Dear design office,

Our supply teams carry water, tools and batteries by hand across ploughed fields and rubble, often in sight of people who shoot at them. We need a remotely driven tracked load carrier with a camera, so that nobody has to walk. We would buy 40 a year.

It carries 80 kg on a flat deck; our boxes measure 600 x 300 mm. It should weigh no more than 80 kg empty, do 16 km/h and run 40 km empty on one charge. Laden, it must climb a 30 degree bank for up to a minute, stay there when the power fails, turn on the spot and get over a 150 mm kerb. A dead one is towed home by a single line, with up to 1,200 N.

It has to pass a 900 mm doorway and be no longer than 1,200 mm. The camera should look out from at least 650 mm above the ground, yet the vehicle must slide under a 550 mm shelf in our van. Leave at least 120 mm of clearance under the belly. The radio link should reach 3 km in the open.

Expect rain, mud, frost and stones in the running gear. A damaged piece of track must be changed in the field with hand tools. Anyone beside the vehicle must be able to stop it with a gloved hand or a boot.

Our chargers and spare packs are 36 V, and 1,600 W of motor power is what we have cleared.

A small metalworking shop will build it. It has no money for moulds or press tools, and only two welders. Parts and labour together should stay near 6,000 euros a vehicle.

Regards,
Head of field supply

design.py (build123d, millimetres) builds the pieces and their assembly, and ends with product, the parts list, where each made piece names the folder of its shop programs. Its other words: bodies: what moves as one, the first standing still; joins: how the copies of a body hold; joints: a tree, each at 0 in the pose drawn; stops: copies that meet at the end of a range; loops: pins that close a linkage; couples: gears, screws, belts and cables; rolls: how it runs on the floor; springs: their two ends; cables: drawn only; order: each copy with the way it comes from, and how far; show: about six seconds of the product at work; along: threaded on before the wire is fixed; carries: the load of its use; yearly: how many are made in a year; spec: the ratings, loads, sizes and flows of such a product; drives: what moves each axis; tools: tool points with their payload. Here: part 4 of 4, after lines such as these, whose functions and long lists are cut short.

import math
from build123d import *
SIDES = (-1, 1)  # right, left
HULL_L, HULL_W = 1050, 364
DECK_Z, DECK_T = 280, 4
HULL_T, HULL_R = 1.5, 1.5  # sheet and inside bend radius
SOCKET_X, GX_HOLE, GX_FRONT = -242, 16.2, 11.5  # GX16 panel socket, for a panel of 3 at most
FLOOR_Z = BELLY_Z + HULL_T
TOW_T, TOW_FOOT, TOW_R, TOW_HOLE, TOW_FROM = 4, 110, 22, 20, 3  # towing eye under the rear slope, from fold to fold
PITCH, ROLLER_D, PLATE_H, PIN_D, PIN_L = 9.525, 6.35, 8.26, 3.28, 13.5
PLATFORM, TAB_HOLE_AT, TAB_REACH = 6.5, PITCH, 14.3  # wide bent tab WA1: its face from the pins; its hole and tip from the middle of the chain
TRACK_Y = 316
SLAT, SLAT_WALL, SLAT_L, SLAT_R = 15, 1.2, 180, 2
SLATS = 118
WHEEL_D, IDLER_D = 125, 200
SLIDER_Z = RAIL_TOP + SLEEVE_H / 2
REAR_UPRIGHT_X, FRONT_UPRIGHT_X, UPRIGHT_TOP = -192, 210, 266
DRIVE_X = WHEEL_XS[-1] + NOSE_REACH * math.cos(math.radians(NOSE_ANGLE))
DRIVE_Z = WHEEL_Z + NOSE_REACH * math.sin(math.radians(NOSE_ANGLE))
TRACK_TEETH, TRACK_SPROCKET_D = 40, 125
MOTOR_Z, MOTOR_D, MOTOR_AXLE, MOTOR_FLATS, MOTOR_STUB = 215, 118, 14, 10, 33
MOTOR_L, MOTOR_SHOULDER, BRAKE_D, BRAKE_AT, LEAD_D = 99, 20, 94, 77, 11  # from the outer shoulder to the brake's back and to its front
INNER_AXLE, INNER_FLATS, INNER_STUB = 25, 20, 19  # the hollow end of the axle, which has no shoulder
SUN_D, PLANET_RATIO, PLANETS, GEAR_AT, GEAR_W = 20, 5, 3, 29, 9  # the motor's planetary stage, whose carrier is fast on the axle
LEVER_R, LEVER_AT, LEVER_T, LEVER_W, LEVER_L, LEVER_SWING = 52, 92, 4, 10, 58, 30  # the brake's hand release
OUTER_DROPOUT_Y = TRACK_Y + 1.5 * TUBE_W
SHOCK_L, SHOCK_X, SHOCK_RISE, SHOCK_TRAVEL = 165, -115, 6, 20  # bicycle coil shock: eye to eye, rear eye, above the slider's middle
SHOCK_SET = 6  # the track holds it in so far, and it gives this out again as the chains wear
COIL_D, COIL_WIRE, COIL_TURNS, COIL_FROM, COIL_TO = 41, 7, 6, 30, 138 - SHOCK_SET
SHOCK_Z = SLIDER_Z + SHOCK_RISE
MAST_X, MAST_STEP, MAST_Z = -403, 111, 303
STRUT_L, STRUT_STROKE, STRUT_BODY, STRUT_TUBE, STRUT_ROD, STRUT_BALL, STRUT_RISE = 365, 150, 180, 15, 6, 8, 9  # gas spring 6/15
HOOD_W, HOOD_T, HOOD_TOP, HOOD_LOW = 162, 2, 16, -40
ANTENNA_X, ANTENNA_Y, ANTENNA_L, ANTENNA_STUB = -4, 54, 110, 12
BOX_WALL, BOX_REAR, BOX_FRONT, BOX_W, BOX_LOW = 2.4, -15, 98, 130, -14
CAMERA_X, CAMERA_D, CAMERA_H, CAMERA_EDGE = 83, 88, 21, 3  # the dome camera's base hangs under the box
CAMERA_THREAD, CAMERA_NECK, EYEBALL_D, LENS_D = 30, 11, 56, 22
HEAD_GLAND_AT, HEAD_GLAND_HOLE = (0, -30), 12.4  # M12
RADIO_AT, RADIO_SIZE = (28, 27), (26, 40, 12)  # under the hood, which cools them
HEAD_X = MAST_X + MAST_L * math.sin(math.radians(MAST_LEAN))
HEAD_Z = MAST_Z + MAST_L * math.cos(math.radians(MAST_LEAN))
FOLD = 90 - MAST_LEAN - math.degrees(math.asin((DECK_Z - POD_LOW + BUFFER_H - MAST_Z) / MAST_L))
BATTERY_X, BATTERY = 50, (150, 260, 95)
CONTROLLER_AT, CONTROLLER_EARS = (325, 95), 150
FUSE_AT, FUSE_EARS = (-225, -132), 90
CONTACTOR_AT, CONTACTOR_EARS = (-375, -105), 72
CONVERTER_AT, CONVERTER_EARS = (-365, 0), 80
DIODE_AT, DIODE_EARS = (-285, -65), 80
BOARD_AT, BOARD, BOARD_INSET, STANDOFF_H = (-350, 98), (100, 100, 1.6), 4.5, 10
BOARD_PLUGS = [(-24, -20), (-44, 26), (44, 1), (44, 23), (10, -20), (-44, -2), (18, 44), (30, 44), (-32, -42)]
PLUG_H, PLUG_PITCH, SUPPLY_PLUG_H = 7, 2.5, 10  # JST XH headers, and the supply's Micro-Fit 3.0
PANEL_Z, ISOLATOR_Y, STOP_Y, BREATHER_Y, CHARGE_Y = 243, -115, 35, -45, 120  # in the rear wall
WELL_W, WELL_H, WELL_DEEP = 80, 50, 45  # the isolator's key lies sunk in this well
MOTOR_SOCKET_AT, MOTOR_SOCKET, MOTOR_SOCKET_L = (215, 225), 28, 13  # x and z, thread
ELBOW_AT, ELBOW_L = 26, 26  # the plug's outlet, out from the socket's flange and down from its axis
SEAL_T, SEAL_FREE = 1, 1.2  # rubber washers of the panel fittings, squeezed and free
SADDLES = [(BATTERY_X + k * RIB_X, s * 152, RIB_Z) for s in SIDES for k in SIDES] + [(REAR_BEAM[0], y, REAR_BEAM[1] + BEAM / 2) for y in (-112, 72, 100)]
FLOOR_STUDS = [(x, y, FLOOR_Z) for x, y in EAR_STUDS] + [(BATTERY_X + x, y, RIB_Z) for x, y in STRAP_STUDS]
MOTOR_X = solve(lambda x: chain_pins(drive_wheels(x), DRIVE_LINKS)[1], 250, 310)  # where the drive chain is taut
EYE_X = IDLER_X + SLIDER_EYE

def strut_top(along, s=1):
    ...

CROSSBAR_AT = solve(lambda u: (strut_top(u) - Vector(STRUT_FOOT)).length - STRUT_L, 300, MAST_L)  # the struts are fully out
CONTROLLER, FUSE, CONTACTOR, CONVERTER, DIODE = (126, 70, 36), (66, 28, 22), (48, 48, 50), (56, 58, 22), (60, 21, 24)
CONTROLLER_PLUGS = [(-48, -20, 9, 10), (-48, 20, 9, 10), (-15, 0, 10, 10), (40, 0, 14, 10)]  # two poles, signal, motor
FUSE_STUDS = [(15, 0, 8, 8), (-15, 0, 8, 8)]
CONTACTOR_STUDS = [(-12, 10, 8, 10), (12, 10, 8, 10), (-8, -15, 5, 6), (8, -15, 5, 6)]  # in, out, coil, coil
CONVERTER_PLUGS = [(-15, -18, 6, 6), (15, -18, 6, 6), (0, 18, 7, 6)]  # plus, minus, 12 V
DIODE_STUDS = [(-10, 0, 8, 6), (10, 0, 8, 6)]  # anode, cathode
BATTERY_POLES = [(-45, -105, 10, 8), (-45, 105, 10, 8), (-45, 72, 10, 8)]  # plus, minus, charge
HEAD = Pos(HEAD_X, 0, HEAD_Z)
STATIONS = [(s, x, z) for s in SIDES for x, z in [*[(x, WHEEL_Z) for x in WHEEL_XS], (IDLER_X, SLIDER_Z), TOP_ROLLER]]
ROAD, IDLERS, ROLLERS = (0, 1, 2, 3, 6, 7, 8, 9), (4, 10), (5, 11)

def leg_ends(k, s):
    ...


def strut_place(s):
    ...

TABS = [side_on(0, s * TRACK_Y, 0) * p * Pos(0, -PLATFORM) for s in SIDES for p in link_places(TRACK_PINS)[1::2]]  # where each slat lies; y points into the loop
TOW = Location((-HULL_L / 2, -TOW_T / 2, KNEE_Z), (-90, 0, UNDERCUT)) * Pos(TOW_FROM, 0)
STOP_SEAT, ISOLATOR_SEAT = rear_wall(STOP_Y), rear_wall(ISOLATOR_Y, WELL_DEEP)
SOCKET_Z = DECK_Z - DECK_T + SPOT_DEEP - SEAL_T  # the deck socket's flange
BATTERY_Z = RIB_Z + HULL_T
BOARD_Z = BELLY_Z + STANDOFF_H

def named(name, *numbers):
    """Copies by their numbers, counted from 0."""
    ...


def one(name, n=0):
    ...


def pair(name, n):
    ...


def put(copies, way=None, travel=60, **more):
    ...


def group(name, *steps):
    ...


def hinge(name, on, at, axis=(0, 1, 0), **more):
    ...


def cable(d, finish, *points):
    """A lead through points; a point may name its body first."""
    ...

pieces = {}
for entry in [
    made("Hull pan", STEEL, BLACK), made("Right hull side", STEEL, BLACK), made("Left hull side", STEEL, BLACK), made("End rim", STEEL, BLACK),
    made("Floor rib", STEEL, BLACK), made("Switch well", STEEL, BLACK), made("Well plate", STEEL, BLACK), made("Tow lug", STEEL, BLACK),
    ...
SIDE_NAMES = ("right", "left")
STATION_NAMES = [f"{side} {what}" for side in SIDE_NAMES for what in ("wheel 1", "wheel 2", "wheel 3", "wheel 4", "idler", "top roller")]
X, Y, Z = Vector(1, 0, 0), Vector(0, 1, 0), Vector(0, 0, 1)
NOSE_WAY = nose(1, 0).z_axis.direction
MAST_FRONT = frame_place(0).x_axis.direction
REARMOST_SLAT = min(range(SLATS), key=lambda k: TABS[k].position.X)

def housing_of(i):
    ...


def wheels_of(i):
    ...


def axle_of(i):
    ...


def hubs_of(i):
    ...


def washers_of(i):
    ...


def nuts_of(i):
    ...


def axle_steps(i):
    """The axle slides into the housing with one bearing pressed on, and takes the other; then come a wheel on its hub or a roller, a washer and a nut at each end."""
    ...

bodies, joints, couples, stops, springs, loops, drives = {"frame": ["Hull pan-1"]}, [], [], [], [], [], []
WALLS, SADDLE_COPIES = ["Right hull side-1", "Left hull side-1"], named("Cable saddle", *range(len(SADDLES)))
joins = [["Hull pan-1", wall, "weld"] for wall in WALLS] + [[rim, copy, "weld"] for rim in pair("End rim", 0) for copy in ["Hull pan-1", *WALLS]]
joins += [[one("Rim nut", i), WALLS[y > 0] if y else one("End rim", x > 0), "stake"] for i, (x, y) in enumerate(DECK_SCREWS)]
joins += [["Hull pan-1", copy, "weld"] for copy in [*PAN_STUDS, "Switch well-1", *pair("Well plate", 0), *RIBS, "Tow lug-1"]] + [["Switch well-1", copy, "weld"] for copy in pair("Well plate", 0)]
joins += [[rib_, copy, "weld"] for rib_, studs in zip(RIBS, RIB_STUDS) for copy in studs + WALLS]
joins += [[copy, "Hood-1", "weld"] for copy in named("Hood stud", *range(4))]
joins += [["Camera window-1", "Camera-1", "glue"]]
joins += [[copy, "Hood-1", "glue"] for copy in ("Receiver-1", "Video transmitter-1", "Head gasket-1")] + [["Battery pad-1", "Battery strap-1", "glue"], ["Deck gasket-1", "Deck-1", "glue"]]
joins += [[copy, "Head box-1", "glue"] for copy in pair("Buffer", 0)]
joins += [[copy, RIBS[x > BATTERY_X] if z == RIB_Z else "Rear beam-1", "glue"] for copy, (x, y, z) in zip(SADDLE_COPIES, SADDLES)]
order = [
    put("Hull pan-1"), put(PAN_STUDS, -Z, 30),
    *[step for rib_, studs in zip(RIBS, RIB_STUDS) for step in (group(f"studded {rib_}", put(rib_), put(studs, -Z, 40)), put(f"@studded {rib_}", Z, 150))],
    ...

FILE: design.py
for n, (s, side) in enumerate(zip(SIDES, SIDE_NAMES)):
    out, road, idler, roller = Y * s, ROAD[4 * n:4 * n + 4], IDLERS[n], ROLLERS[n]
    rail, slider, shaft, wall = one("Rail", n), one("Slider", n), one("Drive shaft", n), f"{side.title()} hull side-1"
    ends, corners, slats = (2 * n, 2 * n + 1), range(4 * n, 4 * n + 4), range(n * SLATS, (n + 1) * SLATS)
    uprights, bosses, pins = [one("Rear upright", n), one("Front upright", n)], pair("Screw sleeve", n) + pair("Thread boss", n), pair("Hanger pin", n)
    chains, plates = [[one(name, n), one(f"Opposite {name.lower()}", n)] for name in ("Track chain", "Track chain plates")]
    rotor, release = f"{side} rotor", f"{side} brake release"
    motor, track, tensioner, disc_screws = f"{side} motor", f"{side} track", f"{side} tensioner", named("Sprocket screw", *range(6 * n, 6 * n + 6))

    welds = [(wall, "Rear beam-1"), (wall, "Front beam-1"), ("Rear beam-1", one("Beam flange", n)), ("Front beam-1", one("Outer dropout", n)), ("Front beam-1", one("Inner dropout", n)),
             *[(rail, copy) for copy in [*map(housing_of, road), one("Guide sleeve", n), one("Rear sleeve", n), one("Rear upright", n), one("Front upright", n), one("Post", n), one("Nose tube", n)]],
             (one("Guide sleeve", n), one("Rear upright", n)), (one("Nose tube", n), one("Cross tube", n)),
             *[(copy, uprights[k // 2]) for k, copy in enumerate(bosses)], *zip(pins, uprights), (one("Outer dropout", n), one("Adjuster lug", n)),
             *[(one("Stem", e), copy) for e in ends for copy in (one("Cross tube", n), one("Bearing seat", e), one("Bracket cheek", e))],
             (slider, housing_of(idler)), (one("Roller plate", n), housing_of(roller))]
    joins += [[a, b, "weld"] for a, b in welds]
    # Each slat is screwed to one tab of each chain at 3 N m, and is changed by itself when worn. The wheels press it straight onto the ground, so the screws carry only its pull:
    # one slat that takes the whole peak pull at its tread asks 260 N across and 700 N along each screw, which is tightened to 3700. Each chain carries 600 N at most, and breaks at 8900.
    joins += [[copy, one("Slat", k), "stake"] for k in slats for copy in pair("Slat nut", k)]
    joins += [[copy, one("Cross tube", n), "press"] for copy in pair("Tube plug", n)] + [[one("Tube plug", 4 + n), one("Post", n), "press"]]
    joins.append([one("Tension screw", n), one("Clevis", n), "glue"])  # threadlocker

    bodies[track] = [shaft, *pair("Track sprocket", n), *pair("Pillow block insert", n), *pair("Shaft washer", n), *pair("Shaft bolt", n), one("Shaft sprocket", n), one("Outer spacer", n), one("Inner spacer", n)]
    bodies[motor], bodies[rotor], bodies[release] = [one("Motor hub", n), one("Motor sprocket", n), *disc_screws], [one("Motor rotor", n)], [one("Brake lever", n)]
    bodies[tensioner] = [slider, housing_of(idler), *pair("Bearing outer ring", idler), one("Shock body", n), one("Shock collar", n), one("Eye bolt", n), one("Eye washer", 2 * n), one("Eye nut", 2 * n)]
    joints += [hinge(track, "frame", (DRIVE_X, s * TRACK_Y, DRIVE_Z)), *[hinge(name, "frame", (MOTOR_X, s * TRACK_Y, MOTOR_Z)) for name in (motor, rotor)],
               hinge(release, "frame", (MOTOR_X, s * (OUTER_DROPOUT_Y - LEVER_AT), MOTOR_Z), (0, s, 0), range=[0, LEVER_SWING], holds_by=[one("Brake lever", n), one("Motor brake", n)]),
               {"name": tensioner, "type": "slide", "on": "frame", "moves": tensioner, "at": [REAR_UPRIGHT_X, s * TRACK_Y, SLIDER_Z], "axis": [1, 0, 0], "range": [0, SHOCK_TRAVEL - SHOCK_SET]}]
    # With both levers over, the dead vehicle rolls, and is pushed or towed by its lug; the levers' switches keep the controllers from driving it so.
    stops += [{"joint": release, "at": at, "between": [one("Brake lever", n), one("Motor brake", n)]} for at in (0, LEVER_SWING)]
    # The spring presses the idler into the track with 1300 N, and only the track stops it there. Each run carries 665 N, more than the drive's
    # peak pull (520 N) or the brake's (585 N), so neither moves the idler or slackens a run. The screw is reset when wear has let the coil out by 2.
    stops += [{"joint": tensioner, "at": 0, "between": [wheels_of(idler)[0], one("Slat", slats[REARMOST_SLAT])]}, {"joint": tensioner, "at": SHOCK_TRAVEL - SHOCK_SET, "between": [one("Shock body", n), one("Shock rod", n)]}]
    springs.append({"copy": one("Shock spring", n), "from": [tensioner, [EYE_X + COIL_FROM, s * TRACK_Y, SHOCK_Z]], "to": ["frame", [EYE_X + COIL_TO, s * TRACK_Y, SHOCK_Z]]})
    couples.append({"follows": motor, "drive": track, "between": [one("Motor sprocket", n), one("Shaft sprocket", n)], "belt": one("Drive chain", n)})
    couples.append({"follows": rotor, "drive": motor, "ratio": -PLANET_RATIO, "between": [one("Motor rotor", n), one("Motor hub", n)], "unit": True})
    # The rotor gives 0.078 N m an ampere. The planetary stage gears it down 5:1 and loses 5 %, the chain 22:26 and 4 %; 16 km/h are 4140 rpm at the rotor.
    # Rated, 50 A and 113 W in the winding: 345 N a track, which take it laden (170 kg) up 19 degrees or round on the spot; 30 A from the pack give them up to 8 km/h.
    # Peak, 75 A for a minute: 520 N. Laden on 30 degrees it needs 480 N, 68 A and 210 W in the winding, and climbs at 6 km/h.
    # Without power the brakes give 6 x 5 x 26/22 = 35.5 N m at each shaft and 1170 N in all, 1.4 times what it needs laden on 30 degrees.
    drives.append({"joint": track, "by": [one("Motor stator", n), one("Motor rotor", n)], "rated": 21, "peak": 31.5, "speed": 4200, "brake": True})
    couples += [{"follows": STATION_NAMES[roller], "drive": track, "between": [rim, sprocket_], "belt": chain} for rim, sprocket_, chain in zip(wheels_of(roller), pair("Track sprocket", n), chains)]
    for i in (*road, idler, roller):
        bodies[STATION_NAMES[i]] = [axle_of(i), *pair("Bearing inner ring", i), *hubs_of(i), *wheels_of(i), *washers_of(i), *nuts_of(i)]
        joints.append(hinge(STATION_NAMES[i], tensioner if i == idler else "frame", (STATIONS[i][1], s * TRACK_Y, STATIONS[i][2])))
        joins += [[copy, axle_of(i), "press"] for copy in pair("Bearing inner ring", i)]
        joins += [[hub_, disc, "press"] for hub_, disc in zip(hubs_of(i), wheels_of(i))]

    # The outer top roller turns freely until the tensioned chains have brought its teeth in line with the inner one's; then its nut is tightened, against a spanner on the inner nut.
    roller_lock = [put(copies[n], out) for copies in (washers_of(roller), nuts_of(roller))]
    order += [
        group(f"{side} slider", put(slider), put(housing_of(idler), out), *axle_steps(idler)[:3]),
        group(f"{side} clevis", put(one("Clevis", n)), put(one("Tension screw", n), X, 30), put(one("Tension nut", n), X, 90), put(one("Tension washer", 2 * n), X, 90)),
        group(f"{side} frame", put(rail), put([*map(housing_of, road)], out), put([one("Guide sleeve", n), one("Rear sleeve", n)], Z), put(uprights, out), put(bosses + pins, out),
              put(one("Post", n), Z), put(one("Nose tube", n), Z), put(one("Cross tube", n), NOSE_WAY), put(pair("Stem", n), NOSE_WAY), put(pair("Bearing seat", n), NOSE_WAY),
              *[put(one("Bracket cheek", e), Y * k) for e, k in zip(ends, SIDES)],
              *[put(one("Tube plug", e), Y * k) for e, k in zip(ends, SIDES)], put(one("Tube plug", 4 + n), Z), put(named("Block bolt", *corners), -NOSE_WAY),
              put(f"@{side} clevis", path=[[-85, 0, 0], [0, 0, 80]]), *[put(copy, path=[[38, 0, 0], [0, 0, 80]]) for copy in (one("Tension washer", 2 * n + 1), one("Tension lock nut", n))],
              put([one(name, n) for name in ("Shock body", "Shock collar", "Shock rod", "Shock spring")], Z, 100),
              put(f"@{side} slider", -X, 300), put([one("Eye bolt", n), one("Clevis bolt", n)], -out), put(pair("Eye washer", n), out), put(pair("Eye nut", n), out),
              *[step for i in road for step in axle_steps(i)], *axle_steps(idler)[3:]),
        group(f"{side} top roller", put(one("Roller plate", n)), put(housing_of(roller), out), *[step for step in axle_steps(roller) if step not in roller_lock]),
        put(f"@{side} top roller", out, 100), put(pair("Washer M8", n), out), put(pair("Bolt M8", n), out),
        put(f"@{side} frame", -Z, 250), put([one("Upright plate", n), *pair("Frame washer", n)], out), put(pair("Rear frame screw", n) + pair("Frame screw", n), out),
        group(motor, put([one(name, n) for name in ("Motor stator", "Motor rotor", "Motor hub", "Motor brake", "Brake lever")]), put(one("Motor sprocket", n), out), put(disc_screws, out), put(one("Chain adjuster", n), out)),
        put(f"@{motor}", path=[[23, 0, 0], [3, 0, 5], [0, 0, 150]]),
        group(f"{side} shaft", put(shaft), put(one("Track sprocket", ends[s < 0]), out, 180), put(one("Inner spacer", n), out, 180), put(one("Shaft sprocket", n), out, 100), put(one("Outer spacer", n), out, 100),
              put(one("Track sprocket", ends[s > 0]), out), *[put([one("Pillow block", e), one("Pillow block insert", e)], Y * k) for e, k in zip(ends, SIDES)],
              *[put(one(name, e), Y * k) for name in ("Shaft washer", "Shaft bolt") for e, k in zip(ends, SIDES)]),
        put(f"@{side} shaft", NOSE_WAY, 150), put(named("Block washer", *corners), NOSE_WAY), put(named("Block nut", *corners), NOSE_WAY),
        put([one("Drive chain", n), one("Drive chain plates", n)], in_place="wound"),
        put(one("Adjuster nut", n), path=[[-15, 0, 0], [0, 60 * s, 0]]), put(one("Motor washer", n), out), put(one("Motor nut", n), out), put(one("Axle clamp", n), Z, 100), put(pair("Clamp screw", n), Z, 100),
        *[put(one(name, n), path=[[0, -45 * s, 0], [0, 0, 100]]) for name in ("Seal 28", "Motor socket")], *[put(one(name, n), path=[[0, 13 * s, 0], [0, 0, 100]]) for name in ("Motor socket nut", "Motor plug")],
        *[group(f"slat {k + 1}", put(one("Slat", k)), put(pair("Slat nut", k), TABS[k].y_axis.direction, 12)) for k in slats],
        group(track, put([chains[0], plates[0]]), put([chains[1], plates[1]], Y),  # screwed together lying flat on the bench
              *[step for k in slats for step in (put(f"@slat {k + 1}", -TABS[k].y_axis.direction, 12), put(pair("Slat screw", k), path=[list(TABS[k].y_axis.direction * 25), list(out * SLAT_L)]))]),
        put(f"@{track}", in_place="wound"),  # laid round the wheels open, closed by the connecting links, then oiled and tensioned
        *roller_lock,
    ]

# The mast is a parallelogram: two frames on ball joints keep the head level.
# Upright, the struts are fully out and are its stop; it takes 30 N at the head to start it folding.
# At 70 degrees they pass dead centre, and with its weight they press the head on its buffers.
FRAMES, UPPER = ("mast", "front frame"), (1, 3, 5, 7)
for k, (frame, brace_name) in enumerate(zip(FRAMES, ("Rear brace", "Front brace"))):
    legs, braces = pair("Mast leg", k), pair(brace_name, 0)
    bodies[frame] = legs + braces + named("Ball socket", *range(4 * k, 4 * k + 4))
    joins += [[a, b, "weld"] for a, b in [*zip(legs, braces), braces]]
    joins += [[copy, legs[e // 2], "glue"] for e, copy in enumerate(named("Ball socket", *range(4 * k, 4 * k + 4)))]  # threadlocker
bodies["mast"] += ["Crossbar-1", *named("Strut stud", 1, 3)]
joins += [["Crossbar-1", copy, "weld"] for copy in pair("Mast leg", 0)]
bodies["head"] = ["Hood-1", "Head box-1", "Camera-1", "Camera window-1", "Camera nut-1", "Receiver-1", "Video transmitter-1", *pair("Buffer", 0), *pair("Antenna", 0), *pair("Antenna nut", 0),
                  "Head gasket-1", "Head gland-1", "Head gland nut-1", "Seal 12-1", "Seal 30-1", *pair("Seal 6", 0),
                  *[copy for name in ("Hood stud", "Box washer", "Box nut") for copy in named(name, *range(4))], *named("Hood washer", *range(4)), *[copy for name in ("Ball stud", "Dust cap", "Stud nut") for copy in named(name, *UPPER)]]
joints += [hinge("mast", "frame", (MAST_X, 0, MAST_Z), range=[0, FOLD], holds_by=["Strut tube-1", "Strut rod-1"]),  # by the gas force of both struts
           hinge("front frame", "frame", (MAST_X + MAST_STEP, 0, MAST_Z), range=[0, FOLD]), hinge("head", "mast", (HEAD_X, 0, HEAD_Z), range=[-FOLD, 0])]
loops.append({"between": ["head", "front frame"], "at": [HEAD_X + MAST_STEP, 0, HEAD_Z], "axis": [0, 1, 0]})
stops += [{"joint": "mast", "at": 0, "between": ["Strut rod-1", "Strut tube-1"]}, {"joint": "mast", "at": FOLD, "between": ["Buffer-1", "Deck-1"]}]
for n, (s, side) in enumerate(zip(SIDES, SIDE_NAMES)):
    barrel, rod, foot = f"{side} strut", f"{side} strut rod", strut_place(s)
    bodies[barrel], bodies[rod] = [one("Strut tube", n), one("Strut socket", 2 * n)], [one("Strut rod", n), one("Strut socket", 2 * n + 1)]
    joints += [{"name": barrel, "type": "ball", "on": "frame", "moves": barrel, "at": list(foot.position), "axis": list(foot.z_axis.direction * s), "range": {"tilt": [-15, 15], "lean": [-25, 25], "turn": [-5, 110]}},
               {"name": rod, "type": "slide", "on": barrel, "moves": rod, "at": list(foot.position), "axis": list(foot.x_axis.direction), "range": [-STRUT_STROKE, 0]}]
    stops += [{"joint": rod, "at": at, "between": [one("Strut rod", n), one("Strut tube", n)]} for at in (-STRUT_STROKE, 0)]
    loops.append({"between": [rod, "mast"], "type": "ball", "at": list(strut_top(CROSSBAR_AT, s)), "axis": [0, 1, 0]})

def frame_steps(k, brace_name):
    """A frame is welded in a jig; its ball sockets are screwed on, the lower ones with their studs."""
    steps = [put(one("Mast leg", 2 * k)), put(one(brace_name, 0), MAST_FRONT), put(one(brace_name, 1), Y), put(one("Mast leg", 2 * k + 1), -MAST_FRONT)]
    steps += [put("Crossbar-1", -MAST_FRONT)] * (k == 0)
    for j, s in enumerate(SIDES):
        (low, high), e = leg_ends(k, s), 4 * k + 2 * j
        steps += [put([one(name, e) for name in ("Ball socket", "Ball stud", "Dust cap")], (low - high).normalized(), 30), put(one("Ball socket", e + 1), (high - low).normalized(), 30)]
    return steps


order += [
    *[put(copy, path=[[0, 0, 30], [0, -y / 4, 0], [0, 0, 160]]) for copy, (x, y, z) in zip(SADDLE_COPIES, SADDLES)],
    put(pair("Controller", 0) + ["Fuse holder-1", "Contactor-1", "Converter-1", "Return diode-1", "Battery tray-1", "Mixer board-1"], Z, 160),
    put(named("Board screw", *range(4)), Z, 150), put("Battery-1", Z, 150),
    group("strap", put("Battery strap-1"), put("Battery pad-1", -Z, 110)), put("@strap", Z, 150), put(named("Floor nut", *range(len(FLOOR_STUDS))), Z, 160),
    put("Seal 22-1", -X), put(["Isolator gasket-1", "Seal 20-1"], X), put(["Stop button-1", "Stop button head-1"], -X), put("Stop button nut-1", X), put("Stop button contacts-1", X),
    put("Isolator-1", X), put("Isolator nut-1", -X), put("Isolator key-1", -X, turn={"at": list(ISOLATOR_SEAT.position), "axis": [1, 0, 0], "angle": 90}),
    put("Charge socket-1", X), put("Charge socket nut-1", -X), put("Charge socket cap-1", -X), put("Seal 12-2", -X), put("Breather-1", -X), put("Breather nut-1", X),
    group("lid", put("Deck-1"), put("Seal 16-1", -Z), put("Deck socket-1", -Z), put("Deck socket nut-1", Z), put("Deck gasket-1", -Z)), put("@lid", Z),
    group("box", put("Head box-1"), put("Seal 30-1", -Z, 80), put(["Camera-1", "Camera window-1"], -Z, 90), put("Camera nut-1", Z),
          put("Seal 12-1", -Z, 70), put("Head gland-1", -Z, 80), put("Head gland nut-1", Z), put(pair("Buffer", 0), -Z)),
    group("rear frame", *frame_steps(0, "Rear brace")), group("front frame", *frame_steps(1, "Front brace")),
    group("head", put("Hood-1"), put(named("Hood stud", *range(4)), -Z),
          *[step for j, (e, s) in enumerate(zip(UPPER, SIDES * 2)) for step in (put([one("Ball stud", e), one("Dust cap", e)], Y * s), put(one("Hood washer", j), Y * -s, 20), put(one("Stud nut", e), Y * -s, 20))],
          put(pair("Seal 6", 0), Z), put(pair("Antenna", 0), Z), put(pair("Antenna nut", 0), -Z), put(["Receiver-1", "Video transmitter-1", "Head gasket-1"], -Z),
          put("@box", -Z, 100), put(named("Box washer", *range(4)), -Z, 80), put(named("Box nut", *range(4)), -Z, 80)),
    group("mast", put("Right mast bracket-1"), put("@rear frame", Y), put("@front frame", Y), put("Left mast bracket-1", Y), *[put(named("Stud nut", 2 * n, 2 * n + 4), Y * s) for n, s in enumerate(SIDES)],
          put("@head", Z, 120)),  # the legs spring out 4 mm, and the sockets snap over the hood's balls and take their clips
    put("@mast", Z), put(named("Lashing eye", *range(6)), Z), put(named("Deck washer", *range(12)), Z, 660), put(named("Deck screw", *range(2)) + named("Bracket screw", *range(10)), Z, 680),
    *[step for n, s in enumerate(SIDES) for step in (put([*pair("Strut stud", n), *pair("Strut socket", n), one("Strut tube", n), one("Strut rod", n)], Y * s, 320),
                                                     put(one("Stud nut", 8 + n), path=[[0, -15 * s, 0], [800, 0, 0]]))],
    put("Head plug-1", path=[[0, 0, 40], [800, 0, 0]]),
]


def terminal(unit_at, size, spot, way=None, base=FLOOR_Z):
    """The top of a unit's terminal, or its side toward way, where a ring lug leaves."""
    x, y, d, h = spot
    top = Vector(unit_at[0] + x, unit_at[1] + y, base + size[2] + h)
    return top if way is None else top + Vector(way) * d / 2 - Z * 3


def pole(k, way):
    return terminal((BATTERY_X, 0), BATTERY, BATTERY_POLES[k], way, BATTERY_Z)


def controller_plug(s, k, way=None):
    return terminal((CONTROLLER_AT[0], s * CONTROLLER_AT[1]), CONTROLLER, CONTROLLER_PLUGS[k], way)


def fuse_stud(k):
    return terminal(FUSE_AT, FUSE, FUSE_STUDS[k])


def contactor_stud(k, way=None):
    return terminal(CONTACTOR_AT, CONTACTOR, CONTACTOR_STUDS[k], way)


def diode_stud(k, way):
    return terminal(DIODE_AT, DIODE, DIODE_STUDS[k], way)


def converter_plug(k):
    return terminal(CONVERTER_AT, CONVERTER, CONVERTER_PLUGS[k])


def board_plug(k, shift=0):
    return Vector(BOARD_AT[0] + BOARD_PLUGS[k][0], BOARD_AT[1] + BOARD_PLUGS[k][1] + shift, BOARD_Z + BOARD[2] + PLUG_H)


def in_saddle(k, up=12, shift=0):
    return Vector(SADDLES[k]) + Z * up + Y * shift


def along_wall(s, up, out=0):
    """Along the wall, from the rear beam through the saddles on both ribs."""
    rear, front = in_saddle(1 + s, up, out * s), in_saddle(2 + s, up, out * s)
    return rear - X * 75, rear, front


def in_head(x, y, z):
    return "head", (HEAD * Pos(x, y, z)).position


# Rails
# 36 V, 60 A peak, 6 mm2 silicone: battery, 60 A fuse, isolator, contactor, both controllers; both return straight to the battery.
# The return diode lies across the contactor, its anode on the controllers' side: their braking current reaches the pack when the contactor is open.
# 36 V, 2 A peak, 1.5 mm2: from both studs of the contactor to the mixer board, which bridges it by a slow 1 A fuse, a transistor and 22 ohm, and measures both sides.
# 12 V, 2.5 A: converter (fed behind the isolator, with its own fuse) to the mixer board, which feeds the head, the contactor's coil and both brakes.
# 5 V, 0.1 A: on the mixer board, for its processor.
# Each job has its own plug on the board: supply Micro-Fit 3.0, precharge JST VH; JST XH with 2 ways for the brakes, 3 for the head, 4 for the right controller, 5 for the stop button, 6 for the contactor's coil and 7 for the left controller.
# Each motor has three phases (6 mm2, 50 A rated, 75 A for 60 s), Hall sensors, thermistor, release switch and brake in one lead, which hangs in a drip loop to its plug in the hull's side.
# From that socket one lead goes to the controller, which cuts the current back when the winding is hot and gives none while the brake is released by hand, and the brake's pair to the board.
# Each controller takes throttle, reverse and brake from the board in a four-core lead.
# The stop button drops a self-holding relay on the board, and with it contactor, precharge and brakes; the same relay sets the controllers' brake line. So does a lost link or a hung processor.
# Arming: the controllers' side must first have run down, or the contactor has welded and arming is refused. Then their 2 mF are charged (1.9 A, 0.25 s),
# and the contactor closes on 2.5 V at most: 50 A. The pack's voltage goes to the operator by the receiver's telemetry, with a warning at 33 V.
# Releasing the button starts nothing: the relay picks up only on a new arming command, which the board's program (not part of this design) takes with the sticks at rest.
# The mast lead (12 V, ground, serial data) goes from the deck's plug to the receiver; transmitter and camera are fed from there.
# The charge lead (two cores, 15 A) runs from its socket, with plus on pins 1 and 2 and minus on 3 and 4, to the pack's fused port. The lead to the deck has a loop, so that the deck lifts before it is unplugged.
RED, DARK, GREY, YELLOW = "red plastic", "black rubber", "grey plastic", "yellow plastic"
ISOLATOR_X, STOP_X, CHARGE_X = [behind - HULL_L / 2 for behind in (WELL_DEEP + HULL_T + SEAL_T + 42, 47 - SEAL_T, HULL_T + SEAL_T + 12)]
RADIO_REAR, RADIO_Z = RADIO_AT[0] - RADIO_SIZE[0] / 2, HOOD_TOP - HOOD_T - RADIO_SIZE[2] / 2
PLUG_X, PLUG_Z = MOTOR_SOCKET_AT
PLUG_Y, PIGTAIL_Y, STUB_Y = HULL_W / 2 - HULL_T - SEAL_T + ELBOW_AT, HULL_W / 2 - HULL_T - SEAL_T - 12, OUTER_DROPOUT_Y - MOTOR_L - INNER_STUB
LOOP_R = 3 * LEAD_D  # bends of the motors' leads
cables = [
    cable(5, RED, pole(0, -X), (-28, -106, 258), (-85, -110, 230), in_saddle(4), (-184, -119, 214), (-206, -130, 193), fuse_stud(0)),
    cable(5, RED, fuse_stud(1), (-246, -132, 197), (-290, -134, 230), (-380, ISOLATOR_Y - 13, PANEL_Z), (ISOLATOR_X, ISOLATOR_Y - 11, PANEL_Z)),
    cable(5, RED, (ISOLATOR_X, ISOLATOR_Y + 11, PANEL_Z), (-416, -103, PANEL_Z - 1), (-392, -98, 224), contactor_stud(0)),
    cable(5, RED, contactor_stud(1, X), (-300, -96, 187), (-200, -108, 171), *along_wall(-1, 15), (220, -124, 178), controller_plug(-1, 0, -X)),
    cable(5, RED, contactor_stud(1, Y), (-350, -62, 194), (-300, -35, 190), (-220, 60, 174), (-165, 128, 169), *along_wall(1, 15), (180, 128, 174), (225, 85, 179), controller_plug(1, 0, -X)),
    cable(5, RED, contactor_stud(1, (X + Y).normalized()), (-343, -79, 188), (-322, -68, 172), diode_stud(0, -X)),
    cable(5, RED, diode_stud(1, Y), (-282, -50, 165), (-298, -44, 168), (-325, -46, 173), (-355, -59, 181), (-372, -76, 190), contactor_stud(0, (X + Y).normalized())),
    cable(5, DARK, pole(1, X), (105, 107, 260), (137, 109, 247), (147, 111, 221), (172, 113, 201), (215, 115, 186), controller_plug(1, 1, -X)),
    cable(5, DARK, pole(1, (0.5, -0.87, 0)), (19, 88, 259), (48, 76, 261), (105, 68, 262), (137, 60, 247), (147, 50, 221), (174, 20, 201), (225, -55, 186), controller_plug(-1, 1, -X)),
    cable(2.5, RED, contactor_stud(0, Y), (-387, -55, 192), (-381, -24, 181), converter_plug(0)),
    cable(2.5, DARK, converter_plug(1), (-342, -14, 192), (-300, 0, 210), (-215, 88, 212), in_saddle(6), (-85, 102, 230), (-28, 104, 258), pole(1, -X)),
    cable(3.5, GREY, converter_plug(2), (-366, 24, 182), (-369, 48, 192), (-373, 71, 178), board_plug(0) + Z * (SUPPLY_PLUG_H - PLUG_H)),
    *[cable(2, RED, board_plug(1, PLUG_PITCH * k), (-397, 121 + 2 * k, 190), (-412, 85 + 5 * k, 226), (-436, STOP_Y + 14 * k + 12, PANEL_Z - 2), (-460, STOP_Y + 14 * k + 1, PANEL_Z), (STOP_X, STOP_Y + 14 * k, PANEL_Z)) for k in SIDES],
    cable(2.8, RED, contactor_stud(0, -X), (-403, -88, 193), (-407, -60, 194), (-398, 15, 194), (-386, 48, 178), board_plug(8) + Vector(-2, 0, 2)),
    cable(2.8, YELLOW, contactor_stud(1), (-362, -90, 207), (-359, -62, 210), (-363, 10, 202), (-378, 48, 180), board_plug(8) + Vector(2, 0, 2)),
    *[cable(2, colour, board_plug(5, PLUG_PITCH / 2 * k), (-391 - 2 * k, 91, 185), (-378 - 3 * k, 40, 214), (-374 - 3 * k, -80, 226), (-375 - 6 * k, -114, 214), contactor_stud(stud_)) for colour, k, stud_ in ((RED, 1, 2), (DARK, -1, 3))],
    cable(4, GREY, board_plug(2), (-301, 95, 176), (-276, 72, 186), (-236, 10, 166), (-195, -80, 158), (-160, -140, 160), *along_wall(-1, 7, 4), (185, -158, 168), (235, -148, 186), (285, -112, 204), (305, -98, 199), controller_plug(-1, 2)),
    cable(4, GREY, board_plug(3), (-300, 123, 177), (-270, 134, 188), (-200, 152, 166), *along_wall(1, 7, 4), (185, 158, 168), (235, 148, 186), (285, 112, 204), (305, 98, 199), controller_plug(1, 2)),
    *[cable(3, DARK, board_plug(k), *way, *along_wall(s, 7, -4), (170, s * 144, 166), (200, s * 138, 188), (PLUG_X - 3, s * 142, 209), (PLUG_X, s * 156, PLUG_Z - 8), (PLUG_X, s * PIGTAIL_Y, PLUG_Z - 8))
      for s, k, way in ((-1, 6, [(-331, 136, 180), (-320, 90, 186), (-290, 45, 176), (-245, 0, 158), (-190, -75, 151), (-155, -130, 158)]), (1, 7, [(-314, 142, 172), (-288, 143, 179), (-200, 145, 162)]))],
    cable(4, GREY, board_plug(4), (-334, 72, 195), (-295, 58, 228), (-200, 35, 236), (-150, 0, 230), (-160, -45, 222), (-205, -45, 218), (-236, -12, 232), (SOCKET_X, 0, SOCKET_Z - 12)),
    cable(6, DARK, (CHARGE_X, CHARGE_Y, PANEL_Z), (-440, CHARGE_Y, PANEL_Z), (-300, 96, 243), (-205, 74, 223), in_saddle(5), (-85, 72, 230), (-28, 72, 258), pole(2, -X)),
    *[cable(LEAD_D, DARK, (MOTOR_X, s * (STUB_Y + 8), MOTOR_Z), (MOTOR_X, s * (STUB_Y + 4), MOTOR_Z),
            *[(MOTOR_X, s * (STUB_Y - LOOP_R * math.sin(a)), MOTOR_Z - LOOP_R + LOOP_R * math.cos(a)) for a in [k * math.pi / 8 for k in range(4)]],
            *[Vector(MOTOR_X, s * (STUB_Y - LOOP_R), MOTOR_Z - LOOP_R - LOOP_R * math.sin(a)) + Vector(PLUG_X - MOTOR_X, s * (PLUG_Y - STUB_Y + LOOP_R), 0) * (1 - math.cos(a)) / 2 for a in [k * math.pi / 8 for k in range(9)]],
            (PLUG_X, s * PLUG_Y, PLUG_Z - ELBOW_L - 4), (PLUG_X, s * PLUG_Y, PLUG_Z - ELBOW_L + 4)) for s in SIDES],
    *[cable(LEAD_D, DARK, (PLUG_X, s * PIGTAIL_Y, PLUG_Z), (PLUG_X + 1, s * 157, PLUG_Z), (228, s * 132, 226), (256, s * 113, 229), (310, s * 100, 233), (340, s * 97, 228), (359, s * 95, 210), (365, s * 95, 190), controller_plug(s, 3)) for s in SIDES],
    cable(7, DARK, (-265, 0, 393), (-281, 0, 402), (-301, 0, 404)),  # a sleeve binds the mast lead
    *[cable(1.8, colour, (SOCKET_X, y, SOCKET_Z + 29.5), (-245, y, 359), (-265, y, 393), (-301, y, 404), (-344, y, 390), (-406, y - 5, 367), (-470, y - 25, 330), (-515, y - 50, 325), (-525, y - 58, 360),
            ("mast", (-466, y - 60, 465)), ("mast", (-417, y - 55, 540)), ("mast", (-398, y - 42, 630)), ("mast", (-387, y - 33, 690)),
            *[in_head(HEAD_GLAND_AT[0] + x, HEAD_GLAND_AT[1] + y, z) for x, z in ((0, BOX_LOW - 34), (0, BOX_LOW - 24), (0, BOX_LOW + 8), (0, BOX_LOW + 11), (5, RADIO_Z - 1.5))],
            in_head(RADIO_REAR, HEAD_GLAND_AT[1] + y, RADIO_Z)) for colour, y in ((RED, -2), (DARK, 0), (YELLOW, 2))],
    cable(2.5, GREY, in_head(RADIO_AT[0], RADIO_SIZE[1] / 2 - RADIO_AT[1], RADIO_Z), in_head(RADIO_AT[0], RADIO_AT[1] - RADIO_SIZE[1] / 2, RADIO_Z)),
    cable(3, GREY, in_head(RADIO_REAR + RADIO_SIZE[0], 25, RADIO_Z), in_head(55, 22, 9), in_head(72, 10, 9), in_head(CAMERA_X - 3, 2, 4), in_head(CAMERA_X, 0, BOX_LOW - SEAL_T + CAMERA_NECK)),
    *[cable(1.2, DARK, in_head(RADIO_REAR + 5, s * 40, RADIO_Z - RADIO_SIZE[2] / 2), in_head(16, s * 43, -4), in_head(3, s * 50, -4), in_head(ANTENNA_X + 1, s * (ANTENNA_Y - 1), -1),
            in_head(ANTENNA_X, s * ANTENNA_Y, HOOD_TOP + SEAL_T - ANTENNA_STUB)) for s in SIDES],
]


def driving(distance):
    """Both tracks run until the vehicle stands so far from where it started."""
    turns = {"track": 360 * distance / (TRACK_TEETH * PITCH), "idler": math.degrees(2 * distance / (IDLER_D - 2 * PLATFORM)),
             **{f"wheel {k}": math.degrees(2 * distance / WHEEL_D) for k in (2, 3, 4)}}
    return {"move": {"roll": distance, **{f"{side} {what}": angle for side in SIDE_NAMES for what, angle in turns.items()}}, "seconds": 1.8}


product = {
    "name": "Tracked ground drone platform",
    "yearly": 40,
    "pieces": pieces, "bodies": bodies, "joins": joins, "joints": joints, "stops": stops, "loops": loops, "couples": couples, "springs": springs, "drives": drives,
    "tools": [{"on": "Deck-1", "at": [100, 0, DECK_Z], "payload_kg": 80}],
    "carries": [{"on": ["Deck-1"], "newtons": 785}],
    "rolls": {"along": [1, 0, 0], "wheels": [[STATION_NAMES[i], wheels_of(i)[0]] for i in ROAD[::4]]},
    "cables": cables, "order": order,
    "show": [driving(600), {"move": {"mast": FOLD - 1}, "seconds": 1.3}, driving(0), {"move": {"mast": 0}, "seconds": 1.3}],
    "spec": {"size": [1090, 850, 925], "grams": 80000, "volts": 36, "watts": 1600, "run_hours": 2.5,
             "loads": [{"on": "Tow lug-1", "newtons": 1200, "way": [-1, 0, 0], "at": list((TOW * Pos(TOW_R, TOW_R, TOW_T / 2)).position)}]},  # towed laden up 30 degrees
}
